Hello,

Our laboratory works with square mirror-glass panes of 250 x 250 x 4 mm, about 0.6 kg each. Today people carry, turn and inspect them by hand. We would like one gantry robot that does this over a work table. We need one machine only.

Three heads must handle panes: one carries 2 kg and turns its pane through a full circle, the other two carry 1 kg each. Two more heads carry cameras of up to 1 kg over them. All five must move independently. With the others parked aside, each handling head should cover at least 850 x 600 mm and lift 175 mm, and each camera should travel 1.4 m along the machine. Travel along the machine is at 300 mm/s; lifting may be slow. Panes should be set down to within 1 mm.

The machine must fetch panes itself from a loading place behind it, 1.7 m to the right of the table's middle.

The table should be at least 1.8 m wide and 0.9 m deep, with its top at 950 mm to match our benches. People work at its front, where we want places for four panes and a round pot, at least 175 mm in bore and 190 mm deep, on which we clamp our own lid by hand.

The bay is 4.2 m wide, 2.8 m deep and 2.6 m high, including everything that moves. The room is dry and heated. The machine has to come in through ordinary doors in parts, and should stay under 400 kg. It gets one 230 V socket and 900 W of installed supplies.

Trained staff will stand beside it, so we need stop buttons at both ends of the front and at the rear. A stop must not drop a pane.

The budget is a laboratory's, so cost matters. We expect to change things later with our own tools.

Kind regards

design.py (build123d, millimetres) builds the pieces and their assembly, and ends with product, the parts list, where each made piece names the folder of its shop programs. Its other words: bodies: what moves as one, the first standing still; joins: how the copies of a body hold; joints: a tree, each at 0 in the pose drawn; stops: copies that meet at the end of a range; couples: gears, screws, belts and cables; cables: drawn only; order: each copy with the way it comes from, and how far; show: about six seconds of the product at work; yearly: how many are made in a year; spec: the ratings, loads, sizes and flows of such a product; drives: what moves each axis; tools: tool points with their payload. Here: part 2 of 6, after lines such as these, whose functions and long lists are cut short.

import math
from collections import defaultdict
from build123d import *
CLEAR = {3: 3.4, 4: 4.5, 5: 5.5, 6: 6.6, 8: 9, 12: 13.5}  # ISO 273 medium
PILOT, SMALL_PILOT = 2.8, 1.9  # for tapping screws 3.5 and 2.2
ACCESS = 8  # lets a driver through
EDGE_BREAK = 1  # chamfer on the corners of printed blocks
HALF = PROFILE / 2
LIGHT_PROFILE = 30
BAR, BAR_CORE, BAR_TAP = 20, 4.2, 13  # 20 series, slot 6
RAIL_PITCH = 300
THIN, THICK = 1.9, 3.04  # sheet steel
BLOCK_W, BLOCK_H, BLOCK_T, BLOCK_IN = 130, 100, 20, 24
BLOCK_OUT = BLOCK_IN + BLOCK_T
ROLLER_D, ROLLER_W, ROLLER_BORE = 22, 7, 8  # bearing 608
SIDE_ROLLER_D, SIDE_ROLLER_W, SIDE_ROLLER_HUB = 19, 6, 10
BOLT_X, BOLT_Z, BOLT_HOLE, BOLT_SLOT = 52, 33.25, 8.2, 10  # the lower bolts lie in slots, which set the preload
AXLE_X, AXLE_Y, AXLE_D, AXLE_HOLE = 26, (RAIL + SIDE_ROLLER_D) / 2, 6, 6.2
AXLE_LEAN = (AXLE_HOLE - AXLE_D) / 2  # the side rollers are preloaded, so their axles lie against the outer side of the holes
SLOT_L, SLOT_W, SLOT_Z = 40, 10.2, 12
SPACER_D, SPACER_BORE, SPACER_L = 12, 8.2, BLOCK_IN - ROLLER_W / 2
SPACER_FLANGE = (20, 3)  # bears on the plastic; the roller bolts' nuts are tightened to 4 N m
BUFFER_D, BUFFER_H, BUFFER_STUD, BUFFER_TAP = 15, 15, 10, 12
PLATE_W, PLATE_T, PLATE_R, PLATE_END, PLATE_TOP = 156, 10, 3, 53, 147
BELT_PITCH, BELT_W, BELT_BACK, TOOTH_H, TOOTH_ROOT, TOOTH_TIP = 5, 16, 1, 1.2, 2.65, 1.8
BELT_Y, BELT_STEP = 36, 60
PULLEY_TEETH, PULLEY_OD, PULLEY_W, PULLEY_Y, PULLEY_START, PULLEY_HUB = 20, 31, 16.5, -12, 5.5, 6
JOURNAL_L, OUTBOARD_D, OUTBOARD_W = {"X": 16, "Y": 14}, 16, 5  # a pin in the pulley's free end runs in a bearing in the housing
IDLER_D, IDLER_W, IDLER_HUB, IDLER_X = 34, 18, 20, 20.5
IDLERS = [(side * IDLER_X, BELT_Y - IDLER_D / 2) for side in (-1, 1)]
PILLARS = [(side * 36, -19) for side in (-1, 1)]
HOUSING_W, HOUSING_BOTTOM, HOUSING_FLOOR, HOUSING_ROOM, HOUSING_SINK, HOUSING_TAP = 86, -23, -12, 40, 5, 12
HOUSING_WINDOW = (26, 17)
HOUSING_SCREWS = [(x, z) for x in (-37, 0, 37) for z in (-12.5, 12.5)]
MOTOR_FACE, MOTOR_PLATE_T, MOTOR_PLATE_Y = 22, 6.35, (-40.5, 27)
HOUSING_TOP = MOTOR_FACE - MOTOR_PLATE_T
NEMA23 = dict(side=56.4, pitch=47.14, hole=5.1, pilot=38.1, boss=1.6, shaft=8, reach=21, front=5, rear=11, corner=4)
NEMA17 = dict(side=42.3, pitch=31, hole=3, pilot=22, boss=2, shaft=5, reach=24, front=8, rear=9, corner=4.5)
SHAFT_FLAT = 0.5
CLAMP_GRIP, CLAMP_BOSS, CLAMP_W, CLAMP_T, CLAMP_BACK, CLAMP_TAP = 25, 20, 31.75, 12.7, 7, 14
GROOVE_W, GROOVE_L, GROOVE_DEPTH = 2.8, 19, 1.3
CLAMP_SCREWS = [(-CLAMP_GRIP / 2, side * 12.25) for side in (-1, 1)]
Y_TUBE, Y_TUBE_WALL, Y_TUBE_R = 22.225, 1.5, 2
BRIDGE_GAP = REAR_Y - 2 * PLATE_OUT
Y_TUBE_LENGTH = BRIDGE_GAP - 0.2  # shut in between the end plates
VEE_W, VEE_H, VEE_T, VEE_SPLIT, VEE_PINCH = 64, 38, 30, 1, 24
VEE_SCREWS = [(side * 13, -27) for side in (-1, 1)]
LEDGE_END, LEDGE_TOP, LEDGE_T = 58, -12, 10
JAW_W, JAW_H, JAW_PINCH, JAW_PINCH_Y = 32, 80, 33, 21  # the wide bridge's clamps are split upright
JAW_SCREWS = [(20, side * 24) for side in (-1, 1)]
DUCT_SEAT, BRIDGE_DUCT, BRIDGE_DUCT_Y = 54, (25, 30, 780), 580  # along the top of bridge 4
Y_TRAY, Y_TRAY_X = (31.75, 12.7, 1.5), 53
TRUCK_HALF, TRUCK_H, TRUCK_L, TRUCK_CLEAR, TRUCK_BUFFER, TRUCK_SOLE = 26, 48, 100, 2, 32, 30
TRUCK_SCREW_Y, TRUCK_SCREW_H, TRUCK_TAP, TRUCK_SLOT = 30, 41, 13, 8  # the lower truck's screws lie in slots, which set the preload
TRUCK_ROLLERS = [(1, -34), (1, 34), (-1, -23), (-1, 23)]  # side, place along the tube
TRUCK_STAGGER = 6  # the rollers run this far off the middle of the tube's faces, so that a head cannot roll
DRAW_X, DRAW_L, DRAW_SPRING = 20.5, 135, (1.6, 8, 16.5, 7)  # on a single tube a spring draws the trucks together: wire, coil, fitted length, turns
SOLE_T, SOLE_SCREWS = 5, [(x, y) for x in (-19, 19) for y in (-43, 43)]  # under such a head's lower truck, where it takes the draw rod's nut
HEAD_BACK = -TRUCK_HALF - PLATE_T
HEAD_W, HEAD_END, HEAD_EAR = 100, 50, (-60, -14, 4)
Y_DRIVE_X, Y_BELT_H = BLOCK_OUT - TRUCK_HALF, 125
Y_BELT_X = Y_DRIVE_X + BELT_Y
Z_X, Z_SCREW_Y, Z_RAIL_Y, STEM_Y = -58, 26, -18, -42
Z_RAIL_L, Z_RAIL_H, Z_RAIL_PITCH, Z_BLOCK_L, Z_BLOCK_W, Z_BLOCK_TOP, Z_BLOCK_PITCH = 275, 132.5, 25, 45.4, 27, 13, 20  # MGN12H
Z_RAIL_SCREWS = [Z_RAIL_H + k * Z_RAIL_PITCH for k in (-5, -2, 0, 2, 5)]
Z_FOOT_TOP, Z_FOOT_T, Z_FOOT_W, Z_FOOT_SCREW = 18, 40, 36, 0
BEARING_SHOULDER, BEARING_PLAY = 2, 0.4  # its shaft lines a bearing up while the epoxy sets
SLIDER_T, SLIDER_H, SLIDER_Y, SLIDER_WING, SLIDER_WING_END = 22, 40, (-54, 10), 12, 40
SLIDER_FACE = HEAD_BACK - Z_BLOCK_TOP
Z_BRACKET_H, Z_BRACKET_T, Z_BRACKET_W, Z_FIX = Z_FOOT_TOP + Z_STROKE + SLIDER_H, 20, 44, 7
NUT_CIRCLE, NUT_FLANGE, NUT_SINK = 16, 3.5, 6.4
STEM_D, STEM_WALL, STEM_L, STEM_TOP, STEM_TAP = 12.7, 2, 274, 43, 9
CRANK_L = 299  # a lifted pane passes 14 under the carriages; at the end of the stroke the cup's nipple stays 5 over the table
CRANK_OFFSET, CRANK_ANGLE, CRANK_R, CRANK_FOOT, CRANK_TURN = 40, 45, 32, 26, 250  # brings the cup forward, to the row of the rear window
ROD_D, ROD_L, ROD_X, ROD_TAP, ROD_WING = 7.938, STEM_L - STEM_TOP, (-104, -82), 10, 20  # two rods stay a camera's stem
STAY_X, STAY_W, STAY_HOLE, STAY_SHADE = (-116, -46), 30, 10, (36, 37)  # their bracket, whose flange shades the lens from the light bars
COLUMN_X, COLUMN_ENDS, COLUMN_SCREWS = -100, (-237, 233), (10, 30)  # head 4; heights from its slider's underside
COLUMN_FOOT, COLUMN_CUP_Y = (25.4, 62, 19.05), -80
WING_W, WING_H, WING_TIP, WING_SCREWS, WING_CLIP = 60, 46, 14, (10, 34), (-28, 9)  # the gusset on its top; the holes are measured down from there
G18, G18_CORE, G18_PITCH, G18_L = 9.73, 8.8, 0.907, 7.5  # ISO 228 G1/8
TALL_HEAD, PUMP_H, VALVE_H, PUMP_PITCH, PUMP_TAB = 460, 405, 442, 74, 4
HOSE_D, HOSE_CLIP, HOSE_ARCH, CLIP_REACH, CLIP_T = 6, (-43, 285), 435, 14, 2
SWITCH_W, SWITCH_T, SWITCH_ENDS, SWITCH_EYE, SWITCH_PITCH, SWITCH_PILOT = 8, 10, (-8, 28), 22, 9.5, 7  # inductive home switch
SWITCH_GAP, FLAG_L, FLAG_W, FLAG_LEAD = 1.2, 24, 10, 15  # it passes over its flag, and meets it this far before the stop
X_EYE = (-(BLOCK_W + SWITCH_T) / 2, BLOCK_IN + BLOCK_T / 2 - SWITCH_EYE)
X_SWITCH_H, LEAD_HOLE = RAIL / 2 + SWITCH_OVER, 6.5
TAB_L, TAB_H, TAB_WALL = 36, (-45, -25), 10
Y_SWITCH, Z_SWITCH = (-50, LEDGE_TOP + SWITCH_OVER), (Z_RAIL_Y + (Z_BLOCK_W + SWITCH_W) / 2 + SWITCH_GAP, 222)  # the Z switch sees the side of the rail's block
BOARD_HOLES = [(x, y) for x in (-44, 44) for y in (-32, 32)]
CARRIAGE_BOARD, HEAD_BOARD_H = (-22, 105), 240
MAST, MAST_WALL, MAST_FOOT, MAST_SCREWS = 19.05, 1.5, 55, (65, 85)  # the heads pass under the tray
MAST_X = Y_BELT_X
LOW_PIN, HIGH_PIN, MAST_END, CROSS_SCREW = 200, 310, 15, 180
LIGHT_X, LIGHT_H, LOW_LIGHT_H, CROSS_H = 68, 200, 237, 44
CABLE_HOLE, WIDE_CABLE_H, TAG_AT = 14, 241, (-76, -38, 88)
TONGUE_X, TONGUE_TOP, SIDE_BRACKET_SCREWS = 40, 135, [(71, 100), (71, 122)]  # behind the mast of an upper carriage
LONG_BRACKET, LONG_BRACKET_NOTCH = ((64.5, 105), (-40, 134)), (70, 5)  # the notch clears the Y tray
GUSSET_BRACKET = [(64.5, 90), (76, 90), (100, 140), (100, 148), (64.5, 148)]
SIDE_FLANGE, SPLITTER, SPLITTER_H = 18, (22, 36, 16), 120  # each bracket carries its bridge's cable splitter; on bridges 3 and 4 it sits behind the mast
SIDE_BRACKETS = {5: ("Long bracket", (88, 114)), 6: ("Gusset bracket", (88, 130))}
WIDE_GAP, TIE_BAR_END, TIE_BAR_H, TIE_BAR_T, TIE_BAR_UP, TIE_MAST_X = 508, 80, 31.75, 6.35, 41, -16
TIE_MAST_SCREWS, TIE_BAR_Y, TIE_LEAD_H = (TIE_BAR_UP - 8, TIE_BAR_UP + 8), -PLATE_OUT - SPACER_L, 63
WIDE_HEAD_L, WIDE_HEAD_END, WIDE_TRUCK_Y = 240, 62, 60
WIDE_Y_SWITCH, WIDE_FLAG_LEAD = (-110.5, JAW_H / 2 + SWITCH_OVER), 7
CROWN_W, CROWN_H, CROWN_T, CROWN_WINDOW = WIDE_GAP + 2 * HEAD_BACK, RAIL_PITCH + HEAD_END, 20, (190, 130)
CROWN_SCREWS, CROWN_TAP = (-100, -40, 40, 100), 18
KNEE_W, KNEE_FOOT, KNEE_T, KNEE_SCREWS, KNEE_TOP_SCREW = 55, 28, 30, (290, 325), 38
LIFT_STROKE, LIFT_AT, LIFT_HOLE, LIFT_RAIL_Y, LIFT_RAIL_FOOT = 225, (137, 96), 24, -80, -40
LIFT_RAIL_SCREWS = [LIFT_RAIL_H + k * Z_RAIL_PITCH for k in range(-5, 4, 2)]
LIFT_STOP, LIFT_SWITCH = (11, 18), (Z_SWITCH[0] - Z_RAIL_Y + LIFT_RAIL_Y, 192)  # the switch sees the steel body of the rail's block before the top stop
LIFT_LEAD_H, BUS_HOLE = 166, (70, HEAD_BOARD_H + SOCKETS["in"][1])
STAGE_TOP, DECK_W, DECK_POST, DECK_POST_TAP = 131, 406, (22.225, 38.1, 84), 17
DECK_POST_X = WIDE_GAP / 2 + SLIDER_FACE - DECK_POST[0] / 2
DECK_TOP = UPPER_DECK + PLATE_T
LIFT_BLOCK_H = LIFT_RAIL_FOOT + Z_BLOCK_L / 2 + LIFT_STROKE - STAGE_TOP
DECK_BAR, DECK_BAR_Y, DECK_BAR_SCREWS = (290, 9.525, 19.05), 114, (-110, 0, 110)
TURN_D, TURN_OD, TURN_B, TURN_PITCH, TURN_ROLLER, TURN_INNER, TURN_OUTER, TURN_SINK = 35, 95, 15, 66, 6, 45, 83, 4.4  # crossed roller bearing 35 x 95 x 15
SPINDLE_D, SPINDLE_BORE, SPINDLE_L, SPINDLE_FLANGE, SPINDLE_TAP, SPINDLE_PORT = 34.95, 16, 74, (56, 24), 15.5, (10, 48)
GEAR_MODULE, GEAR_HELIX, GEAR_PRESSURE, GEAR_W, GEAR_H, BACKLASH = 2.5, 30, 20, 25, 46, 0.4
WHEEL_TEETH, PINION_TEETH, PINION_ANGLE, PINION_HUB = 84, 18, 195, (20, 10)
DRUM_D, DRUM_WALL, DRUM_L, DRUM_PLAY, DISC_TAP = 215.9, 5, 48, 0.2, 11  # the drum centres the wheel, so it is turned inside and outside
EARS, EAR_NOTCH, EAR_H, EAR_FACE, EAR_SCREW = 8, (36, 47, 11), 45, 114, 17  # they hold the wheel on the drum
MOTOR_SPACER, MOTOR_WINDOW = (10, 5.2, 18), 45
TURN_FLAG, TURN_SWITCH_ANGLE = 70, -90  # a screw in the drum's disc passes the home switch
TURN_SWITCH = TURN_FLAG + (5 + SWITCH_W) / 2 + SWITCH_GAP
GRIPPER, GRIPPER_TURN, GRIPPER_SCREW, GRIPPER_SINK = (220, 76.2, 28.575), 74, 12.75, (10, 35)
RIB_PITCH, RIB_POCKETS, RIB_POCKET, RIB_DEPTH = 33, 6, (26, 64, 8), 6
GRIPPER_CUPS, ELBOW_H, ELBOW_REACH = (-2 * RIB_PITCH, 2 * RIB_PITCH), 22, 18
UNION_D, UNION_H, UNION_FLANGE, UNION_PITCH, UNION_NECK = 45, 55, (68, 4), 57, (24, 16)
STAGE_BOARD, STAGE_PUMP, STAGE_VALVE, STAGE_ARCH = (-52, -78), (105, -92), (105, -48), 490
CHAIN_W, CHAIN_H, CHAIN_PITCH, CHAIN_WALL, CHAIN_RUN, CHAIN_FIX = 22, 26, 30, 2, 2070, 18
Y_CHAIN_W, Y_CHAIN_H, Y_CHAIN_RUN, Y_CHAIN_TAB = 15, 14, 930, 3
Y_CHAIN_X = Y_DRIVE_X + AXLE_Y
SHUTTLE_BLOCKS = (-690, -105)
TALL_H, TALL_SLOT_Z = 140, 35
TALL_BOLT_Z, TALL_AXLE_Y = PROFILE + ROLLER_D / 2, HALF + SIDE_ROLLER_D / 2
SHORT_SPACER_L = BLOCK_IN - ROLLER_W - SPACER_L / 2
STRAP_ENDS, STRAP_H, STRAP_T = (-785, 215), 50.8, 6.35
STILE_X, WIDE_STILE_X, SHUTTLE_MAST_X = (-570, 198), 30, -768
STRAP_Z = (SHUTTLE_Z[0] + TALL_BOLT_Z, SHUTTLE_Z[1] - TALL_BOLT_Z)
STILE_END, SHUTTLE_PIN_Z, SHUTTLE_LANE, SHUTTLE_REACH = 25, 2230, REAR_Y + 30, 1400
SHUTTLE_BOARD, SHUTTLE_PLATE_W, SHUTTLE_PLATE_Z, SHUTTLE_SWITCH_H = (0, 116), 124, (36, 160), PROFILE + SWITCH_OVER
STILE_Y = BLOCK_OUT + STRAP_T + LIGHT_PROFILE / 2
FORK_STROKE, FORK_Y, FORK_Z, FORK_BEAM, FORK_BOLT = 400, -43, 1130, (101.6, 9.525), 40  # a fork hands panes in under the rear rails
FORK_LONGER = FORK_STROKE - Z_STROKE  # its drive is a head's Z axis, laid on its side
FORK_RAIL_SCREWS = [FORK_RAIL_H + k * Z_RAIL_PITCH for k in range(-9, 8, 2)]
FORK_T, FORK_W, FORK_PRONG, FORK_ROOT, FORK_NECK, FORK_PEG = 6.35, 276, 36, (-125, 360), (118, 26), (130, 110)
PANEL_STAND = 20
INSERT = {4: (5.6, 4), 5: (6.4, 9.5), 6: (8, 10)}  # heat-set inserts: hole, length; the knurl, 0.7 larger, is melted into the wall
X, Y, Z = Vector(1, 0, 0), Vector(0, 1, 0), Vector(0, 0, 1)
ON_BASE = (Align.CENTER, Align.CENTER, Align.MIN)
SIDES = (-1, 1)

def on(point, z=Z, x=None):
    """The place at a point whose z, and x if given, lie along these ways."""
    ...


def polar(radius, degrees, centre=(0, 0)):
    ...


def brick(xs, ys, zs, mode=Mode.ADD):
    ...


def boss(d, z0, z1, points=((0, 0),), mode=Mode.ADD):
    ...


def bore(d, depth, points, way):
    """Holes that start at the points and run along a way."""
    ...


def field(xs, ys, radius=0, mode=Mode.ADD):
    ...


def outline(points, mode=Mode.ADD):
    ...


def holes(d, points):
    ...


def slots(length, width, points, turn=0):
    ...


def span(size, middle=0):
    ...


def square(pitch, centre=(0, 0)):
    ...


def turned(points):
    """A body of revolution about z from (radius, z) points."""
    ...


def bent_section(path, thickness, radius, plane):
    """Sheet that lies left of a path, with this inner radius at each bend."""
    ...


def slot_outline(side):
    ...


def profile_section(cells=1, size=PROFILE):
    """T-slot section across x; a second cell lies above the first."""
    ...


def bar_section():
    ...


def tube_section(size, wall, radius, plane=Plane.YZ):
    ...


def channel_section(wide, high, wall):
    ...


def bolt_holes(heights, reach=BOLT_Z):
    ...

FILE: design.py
def switch_pilots(side, heights=(-X_SWITCH_H, X_SWITCH_H)):
    """In both edges of a cheek, so that any cheek can carry a home switch."""
    return [(side * BLOCK_W / 2, h, z) for h in heights for z in span(SWITCH_PITCH, BLOCK_T / 2)]


def block_plate(high, bolt_z, slot_z=0, axle_y=0, buffer_h=0, switch_h=(-X_SWITCH_H, X_SWITCH_H)):
    """One cheek of a roller block; z = 0 faces the rail."""
    with BuildPart() as plate:
        with BuildSketch():
            RectangleRounded(BLOCK_W, high, PLATE_R)
            bolt_holes([0], bolt_z)
            if slot_z:
                slots(SLOT_L, SLOT_W, [(a * AXLE_X, b * slot_z) for a in SIDES for b in SIDES])
        extrude(amount=BLOCK_T)
        for side in SIDES:
            bore(6, BUFFER_TAP, [(side * BLOCK_W / 2, buffer_h, BLOCK_T / 2)], X * -side)
            bore(SMALL_PILOT, SWITCH_PILOT, switch_pilots(side, switch_h), X * -side)
            if slot_z:
                bore(AXLE_HOLE, high, [(side * AXLE_X, -high / 2, axle_y - AXLE_LEAN - BLOCK_IN)], Y)
    return plate.part


def make_roller_plate():
    return block_plate(BLOCK_H, BOLT_Z, SLOT_Z, AXLE_Y)


def make_float_plate():
    return block_plate(BLOCK_H, BOLT_Z)  # where a motor at each end holds a bridge square, its rear blocks float


def make_shuttle_roller_plate():
    return block_plate(TALL_H, TALL_BOLT_Z, TALL_SLOT_Z, TALL_AXLE_Y, HALF, [SHUTTLE_SWITCH_H])


def sleeve(outside, inside, length):
    with BuildPart() as piece:
        boss(outside, 0, length)
        boss(inside, 0, length, mode=Mode.SUBTRACT)
    return piece.part


def flanged_spacer(length):
    with BuildPart() as spacer:
        boss(SPACER_D, 0, length)
        boss(SPACER_FLANGE[0], 0, SPACER_FLANGE[1])
        boss(SPACER_BORE, 0, length, mode=Mode.SUBTRACT)
    return spacer.part


def make_roller_spacer():
    return flanged_spacer(SPACER_L)


def make_middle_spacer():
    return sleeve(SPACER_D, SPACER_BORE, SPACER_L)


PANEL_SPACER = (18, 8.5, PANEL_STAND)


def make_panel_spacer():
    return sleeve(*PANEL_SPACER)


def make_short_spacer():
    return flanged_spacer(SHORT_SPACER_L)


IDLER_SPACER = (8.5, 5.2, HOUSING_TOP - IDLER_HUB / 2)


def make_idler_spacer():
    return sleeve(*IDLER_SPACER)


def make_motor_spacer():
    return sleeve(*MOTOR_SPACER)


def outer_plate(belt=None):
    with BuildPart() as plate:
        with BuildSketch():
            RectangleRounded(PLATE_W, RAIL_PITCH + 2 * PLATE_END, PLATE_R)
            bolt_holes(span(RAIL_PITCH))
            holes(ACCESS + 1, [(side * Y_BELT_X, h - RAIL_PITCH / 2) for side in SIDES for h in (Y_BELT_H, LOW_LIGHT_H)])
            if belt is not None:
                holes(3.8, [(x, belt * BELT_STEP + h) for x, h in HOUSING_SCREWS])
        extrude(amount=PLATE_T)
    return plate.part


def make_plain_outer_plate():
    return outer_plate()


def make_high_drive_plate():
    return outer_plate(1)


def make_middle_drive_plate():
    return outer_plate(0)


def make_low_drive_plate():
    return outer_plate(-1)


def board_holes(x, h):
    holes(3, [(x + across, h + up) for across, up in BOARD_HOLES])


def lower_end_holes():
    heights = (0, RAIL_PITCH)
    bolt_holes(heights)
    holes(5, [(x, h + up) for x, up in VEE_SCREWS for h in heights] + [(MAST_X, RAIL_PITCH + up) for up in MAST_SCREWS])
    holes(LEAD_HOLE, [(X_EYE[0], side * X_SWITCH_H) for side in SIDES])
    holes(CLEAR[5], [(Y_BELT_X, Y_BELT_H)])
    holes(CABLE_HOLE, [(-Y_BELT_X, LOW_LIGHT_H)])


def make_lower_inner_plate():
    with BuildPart() as plate:  # at the rear of bridges 3 and 4, where it carries their board
        with BuildSketch():
            field(span(PLATE_W), (-PLATE_END, RAIL_PITCH + PLATE_TOP), PLATE_R)
            lower_end_holes()
            board_holes(CARRIAGE_BOARD[0], RAIL_PITCH + CARRIAGE_BOARD[1])
        extrude(amount=PLATE_T)
    return plate.part


def make_lower_front_plate():
    with BuildPart() as plate:
        with BuildSketch() as plan:
            field(span(PLATE_W), (-PLATE_END, RAIL_PITCH + PLATE_END))
            field((TONGUE_X, PLATE_W / 2), (0, RAIL_PITCH + PLATE_TOP))
            fillet(plan.vertices(), 4)
            lower_end_holes()
            holes(5, [(MAST_X, RAIL_PITCH + SPLITTER_H)])
        extrude(amount=PLATE_T)
    return plate.part


def wide_inner_plate(board):
    heights = (0, RAIL_PITCH)
    with BuildPart() as plate:
        with BuildSketch():
            field(span(PLATE_W), (-PLATE_END, RAIL_PITCH + (PLATE_TOP if board else PLATE_END)), PLATE_R)
            bolt_holes(heights)
            holes(5, [(side * x, h + up) for side in SIDES for x, up in JAW_SCREWS for h in heights])
            holes(LEAD_HOLE, [(-X_EYE[0] if board else X_EYE[0], RAIL_PITCH + X_SWITCH_H)])
            holes(CLEAR[5], [(Y_BELT_X, Y_BELT_H), (Y_BELT_X, LOW_LIGHT_H)])
            holes(CABLE_HOLE, [(0, WIDE_CABLE_H)])
            if board:
                board_holes(-CARRIAGE_BOARD[0], RAIL_PITCH + CARRIAGE_BOARD[1])
        extrude(amount=PLATE_T)
    return plate.part


def make_wide_inner_plate():
    return wide_inner_plate(board=False)


def make_wide_board_plate():
    return wide_inner_plate(board=True)


def make_upper_inner_plate():
    with BuildPart() as plate:  # at the rear, where it carries the bridge's board
        with BuildSketch():
            field(span(PLATE_W), (-PLATE_END, PLATE_TOP), PLATE_R)
            bolt_holes([0])
            holes(5, VEE_SCREWS)
            board_holes(*CARRIAGE_BOARD)
            holes(CLEAR[5], [(Y_BELT_X, Y_BELT_H)])
        extrude(amount=PLATE_T)
    return plate.part


def make_upper_front_plate():
    with BuildPart() as plate:
        with BuildSketch() as plan:
            field((-BLOCK_W / 2, PLATE_W / 2), span(BLOCK_H))
            field((TONGUE_X, PLATE_W / 2), (0, TONGUE_TOP))
            fillet(plan.vertices(), 4)
            bolt_holes([0])
            holes(5, VEE_SCREWS + SIDE_BRACKET_SCREWS + [(MAST_X, h) for h in MAST_SCREWS])
            holes(CLEAR[5], [(Y_BELT_X, Y_BELT_H)])
        extrude(amount=PLATE_T)
    return plate.part


def make_long_bracket():
    (left, right), (low, high) = LONG_BRACKET
    with BuildPart() as bracket:
        extrude(bent_section([(left, 0), (right, 0), (right, SIDE_FLANGE)], THIN, THIN, Plane.XY.offset(low)), amount=high - low, dir=Z)
        brick((left, LONG_BRACKET_NOTCH[0]), (0, THIN), (low, LONG_BRACKET_NOTCH[1]), Mode.SUBTRACT)
        bore(CLEAR[5], THIN, [(x, 0, h) for x, h in (*SIDE_BRACKET_SCREWS, SIDE_BRACKETS[5][1])], Y)
    return bracket.part


def make_gusset_bracket():
    (left, low), *_, (right, high), _ = GUSSET_BRACKET
    with BuildPart() as bracket:
        extrude(bent_section([(0, low), (0, high), (-SIDE_FLANGE, high)], THIN, THIN, Plane(origin=(left, THIN, 0), x_dir=Y, z_dir=X)), amount=right - left, dir=X)
        with BuildSketch(Plane.XZ):
            outline(GUSSET_BRACKET)
        extrude(amount=SIDE_FLANGE, both=True, mode=Mode.INTERSECT)
        bore(CLEAR[5], THIN, [(x, 0, h) for x, h in (*SIDE_BRACKET_SCREWS, SIDE_BRACKETS[6][1])], Y)
    return bracket.part


TAB_SCREWS = [(-BLOCK_W / 2 - TAB_WALL, y, -X_SWITCH_H) for y in span(SWITCH_PITCH, BLOCK_IN + BLOCK_T / 2)]
TAB_FACE = X_EYE[1] - SWITCH_T / 2


def make_switch_tab():
    """On the left edge of a cheek; its wall lies under the middle of the rail."""
    root, (low, high) = -BLOCK_W / 2, TAB_H
    with BuildPart() as tab:
        with BuildSketch(Plane.XY.offset(low)):
            outline([(root, -TAB_FACE), (root, BLOCK_OUT), (root - TAB_WALL, BLOCK_OUT), (root - TAB_L, BLOCK_IN), (root - TAB_L, -TAB_FACE)])
        extrude(amount=TAB_WALL)
        brick((root - TAB_L, root), (-TAB_FACE, TAB_FACE), (low, high))
        brick((root - TAB_WALL, root), (BLOCK_IN, BLOCK_OUT), (low, high))
        bore(2.4, TAB_WALL, TAB_SCREWS, X)
        bore(SMALL_PILOT, 2 * TAB_FACE, [(x, -TAB_FACE, -X_SWITCH_H) for x in span(SWITCH_PITCH, X_EYE[0] - SWITCH_EYE)], Y)
    return tab.part


def make_shuttle_plate():
    with BuildPart() as plate:  # carries the shuttle's board
        with BuildSketch():
            field(span(SHUTTLE_PLATE_W), SHUTTLE_PLATE_Z, PLATE_R)
            holes(BOLT_HOLE, [(side * BOLT_X, TALL_BOLT_Z) for side in SIDES])
            holes(3, [(SHUTTLE_BOARD[0] + x, SHUTTLE_BOARD[1] + y) for x, y in BOARD_HOLES])
        extrude(amount=PLATE_T)
    return plate.part


def housing_taps(axle_y):
    return [(a * AXLE_X, b * axle_y, HOUSING_BOTTOM) for a in SIDES for b in SIDES]


def drive_housing(axle_y):
    wide = span(HOUSING_W)
    with BuildPart() as housing:
        with BuildSketch(Plane.XY.offset(HOUSING_BOTTOM)):
            field(wide, (-BLOCK_OUT, BLOCK_OUT - 2), 3)
        extrude(amount=MOTOR_FACE - HOUSING_BOTTOM)
        brick(wide, (MOTOR_PLATE_Y[0] - 0.4, BLOCK_OUT), (HOUSING_TOP, MOTOR_FACE), Mode.SUBTRACT)
        brick(wide, (BELT_Y - IDLER_D - 4, BLOCK_OUT), (HOUSING_FLOOR, MOTOR_FACE), Mode.SUBTRACT)
        with BuildSketch(Plane.XY.offset(HOUSING_FLOOR)):
            field(span(HOUSING_ROOM), (PULLEY_Y - HOUSING_ROOM / 2, BELT_Y), 3)
        extrude(amount=MOTOR_FACE - HOUSING_FLOOR, mode=Mode.SUBTRACT)
        with BuildSketch(Plane.XZ):
            RectangleRounded(*HOUSING_WINDOW, 3)
        extrude(amount=BLOCK_OUT, mode=Mode.SUBTRACT)
        boss(10, HOUSING_FLOOR, -IDLER_HUB / 2, IDLERS)
        seat, floor = (OUTBOARD_D + BEARING_PLAY) / 2, HOUSING_FLOOR - OUTBOARD_W  # seat of a bearing 688 or 625
        with Locations((0, PULLEY_Y)):
            add(turned([(0, floor - 2), (seat - 1.5, floor - 2), (seat - 1.5, floor), (seat, floor), (seat, HOUSING_FLOOR - 0.5), (seat + 0.5, HOUSING_FLOOR), (0, HOUSING_FLOOR)]), mode=Mode.SUBTRACT)
        boss(CLEAR[5], HOUSING_BOTTOM, MOTOR_FACE, IDLERS + PILLARS, Mode.SUBTRACT)
        boss(9.5, HOUSING_BOTTOM, HOUSING_BOTTOM + HOUSING_SINK, IDLERS + PILLARS, Mode.SUBTRACT)
        boss(6.5, HOUSING_TOP - 2, HOUSING_TOP, [(x, PULLEY_Y - NEMA23["pitch"] / 2) for x in span(NEMA23["pitch"])], Mode.SUBTRACT)
        bore(PILOT, 13, [(x, -BLOCK_OUT, z) for x, z in HOUSING_SCREWS], Y)
        bore(INSERT[6][0], HOUSING_TAP, housing_taps(axle_y), Z)
    return housing.part


def make_drive_housing():
    return drive_housing(AXLE_Y)


def make_shuttle_housing():
    return drive_housing(TALL_AXLE_Y)


def motor_plate(motor, screw_hole):
    with BuildPart() as plate:
        with BuildSketch():
            field(span(HOUSING_W), MOTOR_PLATE_Y, 3)
            holes(motor["pilot"] + 0.3, [(0, PULLEY_Y)])
            holes(screw_hole, square(motor["pitch"], (0, PULLEY_Y)))
            holes(5, IDLERS + PILLARS)
        extrude(amount=MOTOR_PLATE_T)
    return plate.part


def make_x_motor_plate():
    return motor_plate(NEMA23, 5)  # NEMA 23 face


def make_y_motor_plate():
    return motor_plate(NEMA17, CLEAR[3])  # NEMA 17 face


GROOVES = [(-BELT_PITCH * (k + 0.5), 0) for k in range(CLAMP_GRIP // BELT_PITCH)]


def make_belt_clamp():
    """The belt's back lies on z = 0 with its teeth down, and ends at x = 0."""
    with BuildPart() as clamp:
        brick((-CLAMP_GRIP, CLAMP_BOSS), span(CLAMP_W), (-CLAMP_BACK, CLAMP_T - CLAMP_BACK))
        brick((-CLAMP_GRIP, 0), span(CLAMP_W), (-BELT_BACK, CLAMP_T), Mode.SUBTRACT)
        with BuildSketch(Plane.XY.offset(-BELT_BACK)):
            with Locations(*GROOVES):
                SlotOverall(GROOVE_L, GROOVE_W, rotation=90)
        extrude(amount=-GROOVE_DEPTH, mode=Mode.SUBTRACT)
        boss(3, -CLAMP_BACK, 0, CLAMP_SCREWS, Mode.SUBTRACT)
        bore(5, CLAMP_TAP, [(CLAMP_BOSS, 0, 0)], -X)
    return clamp.part


def make_clamp_cover():
    with BuildPart() as cover:
        with BuildSketch():
            field((0.5 - CLAMP_GRIP, -0.5), span(CLAMP_W), 2)
            holes(CLEAR[3], CLAMP_SCREWS)
        extrude(amount=THIN)
    return cover.part


def make_home_flag():
    with BuildPart() as flag:
        with BuildSketch():
            RectangleRounded(FLAG_L, FLAG_W, EDGE_BREAK)
        extrude(amount=THIN)
    return flag.part


def mast(foot, pin, heights):
    with BuildPart() as piece:
        extrude(tube_section(MAST, MAST_WALL, 0, Plane.XY.offset(foot)), amount=pin + MAST_END - foot)
        bore(CLEAR[5], MAST, [(0, -MAST / 2, h) for h in heights], Y)
        bore(CLEAR[6], MAST, [(0, -MAST / 2, pin)], Y)
    return piece.part


def make_low_mast():
    return mast(MAST_FOOT, LOW_PIN, (*MAST_SCREWS, CROSS_SCREW))


def make_high_mast():
    return mast(MAST_FOOT, HIGH_PIN, (*MAST_SCREWS, Y_BELT_H))


def make_tie_mast():
    return mast(TIE_BAR_UP - 15, LOW_PIN, TIE_MAST_SCREWS)


def make_tie_bar():
    with BuildPart() as bar:
        with BuildSketch():
            field(span(WIDE_GAP + 2 * TIE_BAR_END), span(TIE_BAR_H, TIE_BAR_UP))
            holes(BOLT_HOLE + 0.3, [(x + side * BOLT_X, BOLT_Z) for x in span(WIDE_GAP) for side in SIDES])
            holes(CLEAR[5], [(TIE_MAST_X, h) for h in TIE_MAST_SCREWS])
        extrude(amount=TIE_BAR_T)
    return bar.part


def make_light_yoke():
    with BuildPart() as yoke:
        with BuildSketch():
            field(span(PLATE_W), (LOW_PIN + MAST_END - CROSS_H, LOW_PIN + MAST_END), PLATE_R)
            holes(CLEAR[5], [(side * LIGHT_X, LIGHT_H) for side in SIDES])
            holes(6, [(MAST_X, LOW_PIN)])
            holes(5, [(MAST_X, CROSS_SCREW)])
        extrude(amount=PLATE_T)
    return yoke.part


def make_light_bar():
    with BuildPart() as bar:
        extrude(bar_section(), amount=BRIDGE_GAP / 2, both=True)
        for side in SIDES:
            bore(5, BAR_TAP, [(side * BRIDGE_GAP / 2, 0, 0)], X * -side)
    return bar.part


# ---------------------------------------------------------------- bridges and heads


def make_y_tube():
    with BuildPart() as tube:
        extrude(tube_section(Y_TUBE, Y_TUBE_WALL, Y_TUBE_R), amount=Y_TUBE_LENGTH / 2, both=True)
    return tube.part

def pinch_holes(plane=Plane.XZ, reach=VEE_PINCH, height=VEE_T / 2):
    """They lie in the print, so each has a roof of 45 degrees."""
    r = CLEAR[5] / 2
    with BuildSketch(plane) as drops:
        with Locations(*[(side * reach, height) for side in SIDES]):
            Circle(r)
            outline([(0, 0), polar(r, 45), (0, r * math.sqrt(2)), polar(r, 135)])
    return drops.sketch


def make_vee_seat():
    with BuildPart() as seat:
        with BuildSketch() as plan:
            field(span(VEE_W), (-VEE_H, -VEE_SPLIT))
            field(span(2 * LEDGE_END), (LEDGE_TOP - LEDGE_T, LEDGE_TOP))  # ledges for the chain's tray
            chamfer(plan.vertices(), EDGE_BREAK)
            Rectangle(Y_TUBE, Y_TUBE, rotation=45, mode=Mode.SUBTRACT)
            holes(CLEAR[5], VEE_SCREWS)
        extrude(amount=VEE_T)
        extrude(pinch_holes(), amount=VEE_H, both=True, mode=Mode.SUBTRACT)
        bore(PILOT, LEDGE_T, [(side * Y_TRAY_X, LEDGE_TOP, VEE_T / 2) for side in SIDES], -Y)
    return seat.part


def make_vee_cap():
    with BuildPart() as cap:
        with BuildSketch() as plan:
            field(span(VEE_W), (VEE_SPLIT, VEE_H))
            chamfer(plan.vertices(), EDGE_BREAK)
            Rectangle(Y_TUBE, Y_TUBE, rotation=45, mode=Mode.SUBTRACT)
        extrude(amount=VEE_T)
        extrude(pinch_holes(), amount=VEE_H, both=True, mode=Mode.SUBTRACT)
    return cap.part


def make_duct_cap():
    with BuildPart() as cap:
        add(make_vee_cap())
        brick(span(Y_TRAY[0]), (VEE_H, DUCT_SEAT), (0, VEE_T))
        bore(PILOT, 13, [(0, DUCT_SEAT, VEE_T / 2)], -Y)
    return cap.part


def vee_jaw(ledge=0):
    """Half of a clamp that is split upright; a ledge for the chain's tray lies on one side of the tube or the other."""
    with BuildPart() as jaw:
        with BuildSketch() as plan:
            field((VEE_SPLIT, JAW_W), span(JAW_H))
            if ledge:
                field((JAW_W / 2, LEDGE_END), span(LEDGE_T, ledge * (LEDGE_T / 2 - LEDGE_TOP)))
            chamfer(plan.vertices(), EDGE_BREAK)
            Rectangle(Y_TUBE, Y_TUBE, rotation=45, mode=Mode.SUBTRACT)
            holes(CLEAR[5], JAW_SCREWS)
        extrude(amount=VEE_T)
        extrude(pinch_holes(Plane.YZ, JAW_PINCH, JAW_PINCH_Y), amount=JAW_W, both=True, mode=Mode.SUBTRACT)
        if ledge:
            bore(PILOT, LEDGE_T, [(Y_TRAY_X, -ledge * LEDGE_TOP, VEE_T / 2)], Y * ledge)
    return jaw.part


def make_vee_jaw():
    return vee_jaw()


def make_front_ledge_jaw():
    return vee_jaw(1)


def make_rear_ledge_jaw():
    return vee_jaw(-1)


def truck_axle(side, y):
    """Where a truck's roller seats, and the way its axle points out; the tube lies along y through the origin."""
    face, up = Vector(side, 0, 1).normalized(), Vector(-side, 0, 1).normalized()
    return face * ((Y_TUBE + SIDE_ROLLER_D) / 2) + up * (TRUCK_STAGGER + SIDE_ROLLER_HUB / 2) + Y * y, -up


TRUCK_TAPS = [(-TRUCK_HALF, side * TRUCK_SCREW_Y, TRUCK_SCREW_H) for side in SIDES]


def make_truck():
    seat, ridge = (TRUCK_STAGGER + SIDE_ROLLER_HUB / 2) * math.sqrt(2), (Y_TUBE / 2 - Y_TUBE_R) * math.sqrt(2) + Y_TUBE_R + TRUCK_CLEAR
    flank = [(ridge - seat, ridge), (TRUCK_SOLE - seat, TRUCK_SOLE), (TRUCK_HALF, TRUCK_SOLE), (TRUCK_HALF, TRUCK_H)]
    with BuildPart() as truck:
        with BuildSketch(Plane.XZ):
            outline(slot_outline(flank))
        extrude(amount=TRUCK_L / 2, both=True)
        for roller in TRUCK_ROLLERS:
            point, out = truck_axle(*roller)
            bore(INSERT[6][0], TRUCK_TAP + 4, [point], -out)
        bore(INSERT[5][0], TRUCK_TAP, TRUCK_TAPS, X)
        bore(CLEAR[5], TRUCK_H, [(DRAW_X, 0, 0)], Z)
        for side in SIDES:
            bore(INSERT[4][0], BUFFER_STUD + 1, [(0, side * TRUCK_L / 2, TRUCK_BUFFER)], Y * -side)
    return truck.part


def make_sole_truck():
    with BuildPart() as truck:
        add(make_truck())
        bore(PILOT, TRUCK_TAP, [(*at, TRUCK_H) for at in SOLE_SCREWS], -Z)
    return truck.part


def make_truck_sole():
    with BuildPart() as sole:
        with BuildSketch():
            RectangleRounded(2 * TRUCK_HALF, TRUCK_L, PLATE_R)
            holes(3.8, SOLE_SCREWS)
            holes(CLEAR[5], [(DRAW_X, 0)])
        extrude(amount=SOLE_T)
    return sole.part


Z_FIXINGS = [[(Z_SCREW_Y + side * Z_FIX, h) for side in SIDES] for h in (Z_FOOT_SCREW, Z_BRACKET_H + Z_BRACKET_T / 2)]


def head_plate(top):
    """Drawn in the head's y and height; its upper truck runs on a tube this far above the lower one."""
    with BuildPart() as plate:
        with BuildSketch() as plan:
            field(span(HEAD_W), (-HEAD_END, TALL_HEAD if top else RAIL_PITCH))
            field((HEAD_EAR[0], 0), HEAD_EAR[1:])
            fillet(plan.vertices(), 4)
            holes(CLEAR[5], [(side * TRUCK_SCREW_Y, top + TRUCK_SCREW_H) for side in SIDES])
            slots(TRUCK_SLOT, CLEAR[5], [(side * TRUCK_SCREW_Y, -TRUCK_SCREW_H) for side in SIDES], 90)
            holes(3.8, [(y, Y_BELT_H + h) for y, h in HOUSING_SCREWS] + Z_FIXINGS[0] + Z_FIXINGS[1])
            holes(3, [(Z_RAIL_Y, h) for h in Z_RAIL_SCREWS])
            board_holes(0, HEAD_BOARD_H)
            holes(SMALL_PILOT, [(y, Y_SWITCH[1]) for y in span(SWITCH_PITCH, Y_SWITCH[0])] + [(Z_SWITCH[0], h) for h in span(SWITCH_PITCH, Z_SWITCH[1])])
            if top:
                holes(3, [(y, h) for y in span(PUMP_PITCH) for h in (PUMP_H, VALVE_H)])
            else:
                holes(4, [HOSE_CLIP])
        extrude(amount=PLATE_T)
    return plate.part


def make_head_plate():
    return head_plate(0)


def make_tall_head_plate():
    return head_plate(RAIL_PITCH)


def make_z_bracket():
    """About the lead screw's axis."""
    wall = HEAD_BACK - Z_X
    with BuildPart() as bracket:
        with BuildSketch() as plan:
            Rectangle(2 * wall, Z_BRACKET_W)
            chamfer(plan.vertices(), EDGE_BREAK)
            holes(NEMA17["pilot"] + 0.4, [(0, 0)])  # NEMA 17 face
            holes(CLEAR[3], square(NEMA17["pitch"]))
        extrude(amount=Z_BRACKET_T)
        boss(6.5, 0, 4, square(NEMA17["pitch"]), Mode.SUBTRACT)
        bore(PILOT, 11, [(wall, side * Z_FIX, Z_BRACKET_T / 2) for side in SIDES], -X)
    return bracket.part


def make_z_foot():
    wall = HEAD_BACK - Z_X
    with BuildPart() as foot:
        with BuildSketch() as plan:
            field((-Z_FOOT_W / 2, wall), span(Z_FOOT_W))
            chamfer(plan.vertices(), EDGE_BREAK)
            holes(ROLLER_D - 4, [(0, 0)])
        extrude(amount=Z_FOOT_T)
        seat_top = BEARING_SHOULDER + ROLLER_W
        seat, mouth = (ROLLER_D + BEARING_PLAY) / 2, ROLLER_D / 2 + 0.7  # seat of a bearing 608
        add(turned([(0, BEARING_SHOULDER), (seat, BEARING_SHOULDER), (seat, seat_top), (mouth, seat_top + 1), (mouth, Z_FOOT_T), (0, Z_FOOT_T)]), mode=Mode.SUBTRACT)
        bore(PILOT, 11, [(wall, side * Z_FIX, Z_FOOT_T - Z_FOOT_TOP + Z_FOOT_SCREW) for side in SIDES], -X)
    return foot.part


NUT_SCREWS = [(Z_X, y) for y in span(NUT_CIRCLE, Z_SCREW_Y)]
STEM_SCREW = (SLIDER_FACE - SLIDER_T, STEM_Y, SLIDER_H / 2)
SLIDER_X = (SLIDER_FACE - SLIDER_T, SLIDER_FACE)
COLUMN_TAPS = [(COLUMN_X + BAR / 2, STEM_Y, h) for h in COLUMN_SCREWS]
FORK_TAPS = [(sum(SLIDER_X) / 2, SLIDER_Y[0], h) for h in COLUMN_SCREWS]


def slider_body():
    """Joins a rail's block and a lead screw's nut; drawn in the head's x and y."""
    with BuildPart() as slider:
        with BuildSketch() as plan:
            field(SLIDER_X, (SLIDER_Y[0], SLIDER_WING_END))
            chamfer(plan.vertices(), EDGE_BREAK)
            holes(10.5, [(Z_X, Z_SCREW_Y)])
            holes(CLEAR[3], NUT_SCREWS)
        extrude(amount=SLIDER_H)
        brick(SLIDER_X, (SLIDER_Y[1], SLIDER_WING_END), (SLIDER_WING, SLIDER_H), Mode.SUBTRACT)
        with BuildSketch():
            with Locations((Z_X, Z_SCREW_Y)):
                SlotCenterToCenter(NUT_CIRCLE, NUT_SINK, rotation=90)
        extrude(amount=NUT_FLANGE, mode=Mode.SUBTRACT)
        bore(CLEAR[3], SLIDER_T, [(SLIDER_FACE, y, z) for y, z in square(Z_BLOCK_PITCH, (Z_RAIL_Y, SLIDER_H / 2))], -X)
    return slider.part


def make_z_slider():
    with BuildPart() as slider:
        add(slider_body())
        boss(STEM_D + 0.3, 0, SLIDER_H, [(Z_X, STEM_Y)], Mode.SUBTRACT)
        bore(INSERT[4][0], Z_X - SLIDER_X[0], [STEM_SCREW], X)
    return slider.part


def make_rod_slider():
    with BuildPart() as slider:
        add(make_z_slider())
        with BuildSketch() as wing:
            field((ROD_X[0] - ROD_D, SLIDER_X[0]), span(ROD_WING, STEM_Y))
            chamfer(wing.vertices().group_by(Axis.X)[0], EDGE_BREAK)
            holes(CLEAR[4], [(x, STEM_Y) for x in ROD_X])
        extrude(amount=SLIDER_WING)
    return slider.part


def make_stay_rod():
    with BuildPart() as rod:
        boss(ROD_D, 0, ROD_L)
        bore(4, ROD_TAP, [(0, 0, 0)], Z)
        bore(4, ROD_TAP, [(0, 0, ROD_L)], -Z)
    return rod.part


def make_stay_bracket():
    """Drawn upside down: the rods stand on z = 0."""
    wide, high = STAY_SHADE
    with BuildPart() as bracket:
        extrude(bent_section([(0, 0), (STAY_W / 2 + 3 * THIN, 0), (STAY_W / 2 + 3 * THIN, high)], THIN, THIN, Plane.YZ.offset(STAY_X[0])), amount=wide, dir=X)
        brick(STAY_X, span(STAY_W), (0, THIN))
        boss(CLEAR[4], 0, THIN, [(x, 0) for x in ROD_X], Mode.SUBTRACT)
        boss(STAY_HOLE, 0, THIN, [(Z_X, 0)], Mode.SUBTRACT)
    return bracket.part


def make_column_slider():
    with BuildPart() as slider:
        add(slider_body())
        brick((COLUMN_X + BAR / 2, SLIDER_X[0]), span(BAR, STEM_Y), (0, SLIDER_H))
        bore(INSERT[5][0], TRUCK_TAP, COLUMN_TAPS, X)
    return slider.part


def make_tool_column():
    """Along x, which is the height; the slider lies on the side of z."""
    low, high = COLUMN_ENDS
    with BuildPart() as column:
        extrude(Pos(low, 0, 0) * bar_section(), amount=high - low, dir=X)
        bore(5, BAR_TAP, [(low, 0, 0)], X)
        bore(CLEAR[5], BAR, [(h, 0, -BAR / 2) for h in COLUMN_SCREWS], Z)
        bore(CLEAR[5], BAR, [(high - down, -BAR / 2, 0) for down in WING_SCREWS], Y)
    return column.part


def make_column_foot():
    wide, long, high = COLUMN_FOOT
    with BuildPart() as foot:
        brick(span(wide), (BAR / 2 - long, BAR / 2), (0, high))
        boss(CLEAR[5], 0, high, mode=Mode.SUBTRACT)
        boss(G18, 0, high, [(0, COLUMN_CUP_Y - STEM_Y)], Mode.SUBTRACT)
    return foot.part


def make_column_gusset():
    right, left = BAR / 2, BAR / 2 - WING_W
    with BuildPart() as gusset:
        with BuildSketch() as plan:
            outline([(right, 0), (left, 0), (left, -WING_TIP), (-right, -WING_H), (right, -WING_H)])
            fillet(plan.vertices(), 2)
            holes(CLEAR[5], [(0, -down) for down in WING_SCREWS])
            holes(CLEAR[4], [(WING_CLIP[0], -WING_CLIP[1])])
        extrude(amount=THICK)
    return gusset.part


def make_tool_stem():
    with BuildPart() as stem:
        add(sleeve(STEM_D, STEM_D - 2 * STEM_WALL, STEM_L))
        bore(G18, STEM_TAP, [(0, 0, 0)], Z)
        bore(G18, STEM_TAP, [(0, 0, STEM_L)], -Z)
    return stem.part


CRANK_RISE = CRANK_OFFSET / math.tan(math.radians(CRANK_ANGLE))
CRANK_SETBACK = CRANK_R * math.tan(math.radians(CRANK_ANGLE / 2))


def make_cranked_stem():
    knee = CRANK_FOOT + CRANK_SETBACK
    with BuildPart() as stem:
        with BuildLine(Plane.XZ) as middle:
            FilletPolyline((0, CRANK_L), (0, knee + CRANK_RISE), (CRANK_OFFSET, knee), (CRANK_OFFSET, 0), radius=CRANK_R)
        with BuildSketch(Plane.XY.offset(CRANK_L)):
            Circle(STEM_D / 2)
            Circle(STEM_D / 2 - STEM_WALL, mode=Mode.SUBTRACT)
        sweep(path=middle.wire())
        bore(G18, STEM_TAP, [(CRANK_OFFSET, 0, 0)], Z)
        bore(G18, STEM_TAP, [(0, 0, CRANK_L)], -Z)
    return stem.part


def make_y_tray():
    with BuildPart() as tray:
        extrude(channel_section(*Y_TRAY), amount=Y_TUBE_LENGTH / 2, both=True)
        bore(CLEAR[4], Y_TRAY[2], [(x, 0, 0) for x in span(BRIDGE_GAP - VEE_T)], Z)
        bore(CLEAR[3], Y_TRAY[2], [(CHAIN_FIX - Y_CHAIN_RUN / 2, Y_TRAY_X - Y_CHAIN_X, 0)], Z)
    return tray.part


# ---------------------------------------------------------------- wide head

LIFTS = [(side * LIFT_AT[0], side * LIFT_AT[1]) for side in (1, -1)]
LIFT_STOP_SCREWS = [(LIFT_RAIL_Y + side * Z_FIX, LIFT_RAIL_FOOT - LIFT_STOP[1] / 2) for side in SIDES]
CROWN_TAPS = {side: [(side * CROWN_W / 2, y, CROWN_T / 2) for y in CROWN_SCREWS] for side in SIDES}
DECK_POSTS = [(a * DECK_POST_X, b * LIFT_RAIL_Y) for a in SIDES for b in SIDES]
OUTER_RING_SCREWS = [polar(TURN_OUTER / 2, turn) for turn in range(0, 360, 45)]
SPINDLE_SCREWS = [polar(TURN_INNER / 2, turn) for turn in range(45, 360, 90)]
EAR_WAYS = [Vector(*polar(1, (k + 0.5) * 360 / EARS)) for k in range(EARS)]
DISC_D = DRUM_D - 2 * DRUM_WALL - 2 * DRUM_PLAY


def pitch_radius(teeth):
    return teeth * GEAR_MODULE / math.cos(math.radians(GEAR_HELIX)) / 2


PINION_AT = polar(pitch_radius(WHEEL_TEETH) + pitch_radius(PINION_TEETH), PINION_ANGLE)
TURN_MOTOR = Location(PINION_AT, PINION_ANGLE - 90)
TURN_MOTOR_SCREWS = [(x, y - PULLEY_Y) for x, y in IDLERS + PILLARS]


def make_wide_side_plate():
    """Drawn in the head's y and height; the left one is the right one, turned half round."""
    with BuildPart() as plate:
        with BuildSketch():
            field(span(WIDE_HEAD_L), (-WIDE_HEAD_END, CROWN_H + CROWN_T), 4)
            holes(CLEAR[5], [(a * WIDE_TRUCK_Y + b * TRUCK_SCREW_Y, RAIL_PITCH + TRUCK_SCREW_H) for a in SIDES for b in SIDES])
            slots(TRUCK_SLOT, CLEAR[5], [(side * TRUCK_SCREW_Y, -TRUCK_SCREW_H) for side in SIDES], 90)
            holes(CLEAR[6], [(y, CROWN_H + CROWN_T / 2) for y in CROWN_SCREWS] + [(LIFT_SWITCH[0], LIFT_LEAD_H)])
            holes(3.8, [(y, Y_BELT_H + h) for y, h in HOUSING_SCREWS] + [(0, h) for h in KNEE_SCREWS] + LIFT_STOP_SCREWS)
            holes(3, [(LIFT_RAIL_Y, h) for h in LIFT_RAIL_SCREWS])
            board_holes(0, HEAD_BOARD_H)
            holes(SMALL_PILOT, [(y, WIDE_Y_SWITCH[1]) for y in span(SWITCH_PITCH, WIDE_Y_SWITCH[0])] + [(LIFT_SWITCH[0], h) for h in span(SWITCH_PITCH, LIFT_SWITCH[1])])
            holes(CABLE_HOLE, [(side * BUS_HOLE[0], BUS_HOLE[1]) for side in SIDES])
        extrude(amount=PLATE_T)
    return plate.part


def make_crown():
    with BuildPart() as crown:
        with BuildSketch():
            RectangleRounded(CROWN_W, WIDE_HEAD_L, EDGE_BREAK)
            RectangleRounded(*CROWN_WINDOW, 20, mode=Mode.SUBTRACT)
            holes(NEMA17["pilot"] + 0.4, LIFTS)  # NEMA 17 face
            holes(CLEAR[3], [at for lift in LIFTS for at in square(NEMA17["pitch"], lift)])
            holes(4, [(side * (CROWN_W / 2 - KNEE_TOP_SCREW), 0) for side in SIDES])
        extrude(amount=CROWN_T)
        for side, points in CROWN_TAPS.items():
            bore(6, CROWN_TAP, points, X * -side)
    return crown.part


def make_crown_knee():
    """Keeps the crown square to a side plate, which lies on x = 0; its foot stops the stage."""
    foot = STAGE_TOP + DECK_TOP
    with BuildPart() as knee:
        with BuildSketch(Plane.XZ) as side:
            outline([(0, foot), (0, CROWN_H), (-KNEE_W, CROWN_H), (-KNEE_W, foot + 2 * KNEE_FOOT), (-KNEE_FOOT, foot)])
            chamfer(side.vertices(), EDGE_BREAK)
        extrude(amount=KNEE_T / 2, both=True)
        bore(PILOT, 11, [(0, 0, h) for h in KNEE_SCREWS], -X)
        bore(PILOT, 14, [(-KNEE_TOP_SCREW, 0, CROWN_H)], -Z)
    return knee.part


def make_lift_stop():
    thick, high = LIFT_STOP
    with BuildPart() as stop:
        with BuildSketch() as plan:
            Rectangle(Z_BLOCK_W, high)
            chamfer(plan.vertices(), EDGE_BREAK)
            holes(PILOT, [(side * Z_FIX, 0) for side in SIDES])
        extrude(amount=thick)
    return stop.part


def make_lower_deck():
    with BuildPart() as deck:
        with BuildSketch():
            RectangleRounded(DECK_W, WIDE_HEAD_L, PLATE_R)
            holes(CLEAR[6], DECK_POSTS)
            holes(TURN_PITCH + TURN_ROLLER, [(0, 0)])
            holes(LIFT_HOLE, LIFTS)  # a driver reaches the nuts' screws through them
            holes(4, OUTER_RING_SCREWS + [(x, side * DECK_BAR_Y) for x in DECK_BAR_SCREWS for side in SIDES])
            with Locations(Location((0, 0), TURN_SWITCH_ANGLE)):
                holes(SMALL_PILOT, [(TURN_SWITCH, y) for y in span(SWITCH_PITCH, SWITCH_EYE)])
        extrude(amount=PLATE_T)
    return deck.part


def make_upper_deck():
    with BuildPart() as deck:
        with BuildSketch():
            RectangleRounded(DECK_W, WIDE_HEAD_L, PLATE_R)
            holes(CLEAR[6], DECK_POSTS)
            holes(UNION_NECK[0] + 1, [(0, 0)])
            holes(4, [(x, 0) for x in span(UNION_PITCH)])
            holes(CLEAR[8], LIFTS)
            holes(CLEAR[3], [(x, y) for middle, y in LIFTS for x in span(NUT_CIRCLE, middle)])
            holes(3, [(x, y) for middle, y in (STAGE_PUMP, STAGE_VALVE) for x in span(PUMP_PITCH, middle)])
            board_holes(*STAGE_BOARD)
            with Locations(TURN_MOTOR):
                RectangleRounded(MOTOR_WINDOW, MOTOR_WINDOW, 5, mode=Mode.SUBTRACT)
                holes(CLEAR[5], TURN_MOTOR_SCREWS)
        extrude(amount=PLATE_T)
    return deck.part


def make_deck_post():
    thick, _, high = DECK_POST
    with BuildPart() as post:
        Box(*DECK_POST, align=ON_BASE)
        bore(6, DECK_POST_TAP, [(0, 0, 0)], Z)
        bore(6, DECK_POST_TAP, [(0, 0, high)], -Z)
        bore(CLEAR[3], thick, [(-thick / 2, *at) for at in square(Z_BLOCK_PITCH, (0, LIFT_BLOCK_H - PLATE_T))], X)
    return post.part


def make_deck_bar():
    with BuildPart() as bar:
        Box(*DECK_BAR, align=ON_BASE)
        boss(CLEAR[4], 0, DECK_BAR[2], [(x, 0) for x in DECK_BAR_SCREWS], Mode.SUBTRACT)
    return bar.part


def make_spindle():
    """Drawn flange down; the cups' hoses leave its bore by the cross hole."""
    with BuildPart() as spindle:
        boss(SPINDLE_D, 0, SPINDLE_L)
        boss(SPINDLE_FLANGE[0], 0, SPINDLE_FLANGE[1])
        boss(SPINDLE_BORE, 0, SPINDLE_L, mode=Mode.SUBTRACT)
        boss(CLEAR[4], 0, SPINDLE_FLANGE[1], SPINDLE_SCREWS, Mode.SUBTRACT)
        bore(5, SPINDLE_TAP, [(side * GRIPPER_SCREW, 0, SPINDLE_L) for side in SIDES], -Z)
        bore(SPINDLE_PORT[0], TURN_D, [(-TURN_D / 2, 0, SPINDLE_PORT[1])], X)
    return spindle.part


def make_drum_disc():
    with BuildPart() as disc:
        with BuildSketch():
            Circle(DISC_D / 2)
            holes(SPINDLE_BORE, [(0, 0)])
            holes(CLEAR[4], SPINDLE_SCREWS)
            holes(5, [(-TURN_FLAG, 0)])
        extrude(amount=PLATE_T)
        for way in EAR_WAYS:
            bore(4, DISC_TAP, [way * (DISC_D / 2) + Z * (PLATE_T / 2)], -way)
    return disc.part


def make_drum():
    with BuildPart() as drum:
        boss(DRUM_D, *span(DRUM_L))
        boss(DRUM_D - 2 * DRUM_WALL, *span(DRUM_L), mode=Mode.SUBTRACT)
        for way in EAR_WAYS:
            bore(CLEAR[4], DRUM_D, [(0, 0, -EAR_SCREW)], way)
            bore(4, DRUM_D, [(0, 0, EAR_SCREW)], way)
    return drum.part


def helical_gear(teeth, hand):
    """Involute teeth about z = 0, where the first lies along x; hand 1 is right."""
    r, helix = pitch_radius(teeth), math.radians(GEAR_HELIX)
    pressure = math.atan(math.tan(math.radians(GEAR_PRESSURE)) / math.cos(helix))
    twist, pitch = hand * math.degrees(GEAR_W * math.tan(helix) / r), 360 / teeth

    def flank(middle, side):
        for radius in (r - 1.25 * GEAR_MODULE, r, r + GEAR_MODULE):
            roll = math.acos(min(r * math.cos(pressure) / radius, 1))
            yield polar(radius, middle + side * (pitch / 4 + math.degrees(math.tan(pressure) - pressure - math.tan(roll) + roll - BACKLASH / 4 / r)))

    with BuildSketch(Plane.XY.offset(-GEAR_W / 2)) as section:
        with BuildLine():
            for k in range(teeth):
                rising, falling, following = (list(flank((k + ahead) * pitch - twist / 2, side)) for ahead, side in ((0, -1), (0, 1), (1, -1)))
                ThreePointArc(*rising)
                Line(rising[-1], falling[-1])
                ThreePointArc(*falling[::-1])
                Line(falling[0], following[0])
        make_face()
    return Solid.extrude_linear_with_rotation(section.sketch.face(), (0, 0, -GEAR_W / 2), (0, 0, GEAR_W), twist)


def ear_notches():
    with BuildSketch() as notches:
        with PolarLocations((DRUM_D / 2 + EAR_FACE) / 2, EARS):
            RectangleRounded(*EAR_NOTCH)
    return notches.sketch


def make_helical_wheel():
    with BuildPart() as wheel:
        boss(2 * EAR_FACE, *span(EAR_H))
        for side in SIDES:
            extrude(Pos(0, 0, side * GEAR_W / 2) * ear_notches(), amount=EAR_H, dir=Z * side, mode=Mode.SUBTRACT)
        add(helical_gear(WHEEL_TEETH, 1))
        boss(DRUM_D + DRUM_PLAY, *span(EAR_H), mode=Mode.SUBTRACT)
        with Locations(*[on((0, 0, side * EAR_SCREW), way) for way in EAR_WAYS for side in SIDES]):
            Cylinder(CLEAR[4] / 2, EAR_FACE + 1, align=ON_BASE, mode=Mode.SUBTRACT)
    return wheel.part


PINION_SCREW = (PINION_HUB[0] / 2 - 1, 0, (GEAR_W + PINION_HUB[1]) / 2)


def make_pinion():
    across, high = PINION_HUB
    with BuildPart() as pinion:
        add(helical_gear(PINION_TEETH, -1))
        with BuildSketch(Plane.XY.offset(GEAR_W / 2)):
            Circle(across / 2)
            field((PINION_SCREW[0], across), span(across), mode=Mode.SUBTRACT)
        extrude(amount=high)
        with BuildSketch():  # D shaft of a NEMA 17
            Circle(NEMA17["shaft"] / 2 + 0.1)
            field((NEMA17["shaft"] / 2 - SHAFT_FLAT + 0.1, across), span(across), mode=Mode.SUBTRACT)
        extrude(amount=GEAR_W, both=True, mode=Mode.SUBTRACT)
        bore(INSERT[4][0], INSERT[4][1] + 0.5, [PINION_SCREW], -X)
        bore(CLEAR[4], PINION_SCREW[0], [PINION_SCREW], -X)
    return pinion.part


def rib_pockets():
    with BuildSketch() as pockets:
        with GridLocations(RIB_PITCH, 0, RIB_POCKETS, 1):
            RectangleRounded(*RIB_POCKET)
    return pockets.sketch


def make_ribbed_gripper():
    """Drawn on its side, y up; an air way runs down a rib to each cup."""
    _, high, thick = GRIPPER
    with BuildPart() as gripper:
        Box(*GRIPPER)
        for side in SIDES:
            extrude(Pos(0, 0, side * thick / 2) * rib_pockets(), amount=RIB_DEPTH, dir=Z * -side, mode=Mode.SUBTRACT)
            bore(G18, STEM_TAP, [(x, side * high / 2, 0) for x in GRIPPER_CUPS], Y * -side)
        bore(G18_CORE, high, [(x, -high / 2, 0) for x in GRIPPER_CUPS], Y)
        for d, deep in ((CLEAR[5], high), GRIPPER_SINK):
            bore(d, deep, [(side * GRIPPER_SCREW, -high / 2, 0) for side in SIDES], Y)
    return gripper.part


# ---------------------------------------------------------------- shuttle

STILE_BOLTS = [SHUTTLE_MAST_X, *STILE_X, *span(LIGHT_PROFILE, WIDE_STILE_X)]


def make_shuttle_strap():
    with BuildPart() as strap:
        with BuildSketch():
            field(STRAP_ENDS, span(STRAP_H))
            holes(CLEAR[8], [(x + side * BOLT_X, 0) for x in SHUTTLE_BLOCKS for side in SIDES])
            holes(CLEAR[6], [(x, 0) for x in STILE_BOLTS])
        extrude(amount=STRAP_T)
    return strap.part


def stile_holes(cells, heights):
    return [(h, -LIGHT_PROFILE / 2, z) for h in heights for z in ((0,) if cells == 1 else span(LIGHT_PROFILE))]


def stile(cells, heights):
    """An upright of the shuttle; x is the height above the floor."""
    with BuildPart() as piece:
        extrude(Pos(heights[0] - STILE_END, 0, 0) * profile_section(cells, LIGHT_PROFILE), amount=heights[-1] - heights[0] + 2 * STILE_END, dir=X)
        bore(CLEAR[6], LIGHT_PROFILE, stile_holes(cells, heights), Y)
    return piece.part


FORK_HOLES = [(FORK_Z + side * FORK_BOLT, 0, -LIGHT_PROFILE / 2) for side in SIDES]


def make_shuttle_stile():
    with BuildPart() as piece:  # either stile takes the fork's beam
        add(stile(1, STRAP_Z))
        bore(CLEAR[6], LIGHT_PROFILE, FORK_HOLES, Z)
    return piece.part


def make_wide_stile():
    return stile(2, STRAP_Z)


def make_shuttle_mast():
    return stile(1, (*STRAP_Z, SHUTTLE_PIN_Z))


FORK_FIXINGS = [(y, h + FORK_LONGER) for y, h in Z_FIXINGS[1]]
FORK_PEGS = [(a * x, b * y) for x, y in (FORK_PEG, FORK_PEG[::-1]) for a in SIDES for b in SIDES]


def make_fork_beam():
    wide, thick = FORK_BEAM
    with BuildPart() as beam:
        with BuildSketch():
            field(span(wide), (Z_FOOT_TOP - Z_FOOT_T, Z_BRACKET_H + Z_BRACKET_T + FORK_LONGER))
            holes(6, [(side * FORK_BOLT, STILE_Y - FORK_Y) for side in SIDES])
            holes(3.8, Z_FIXINGS[0] + FORK_FIXINGS)
            holes(3, [(Z_RAIL_Y, h) for h in FORK_RAIL_SCREWS])
            holes(2, [(Z_SWITCH[0], h) for h in span(SWITCH_PITCH, Z_SWITCH[1] + FORK_LONGER)])
        extrude(amount=thick)
    return beam.part


def make_fork_slider():
    with BuildPart() as slider:
        add(slider_body())
        bore(INSERT[5][0], TRUCK_TAP, FORK_TAPS, Y)
    return slider.part
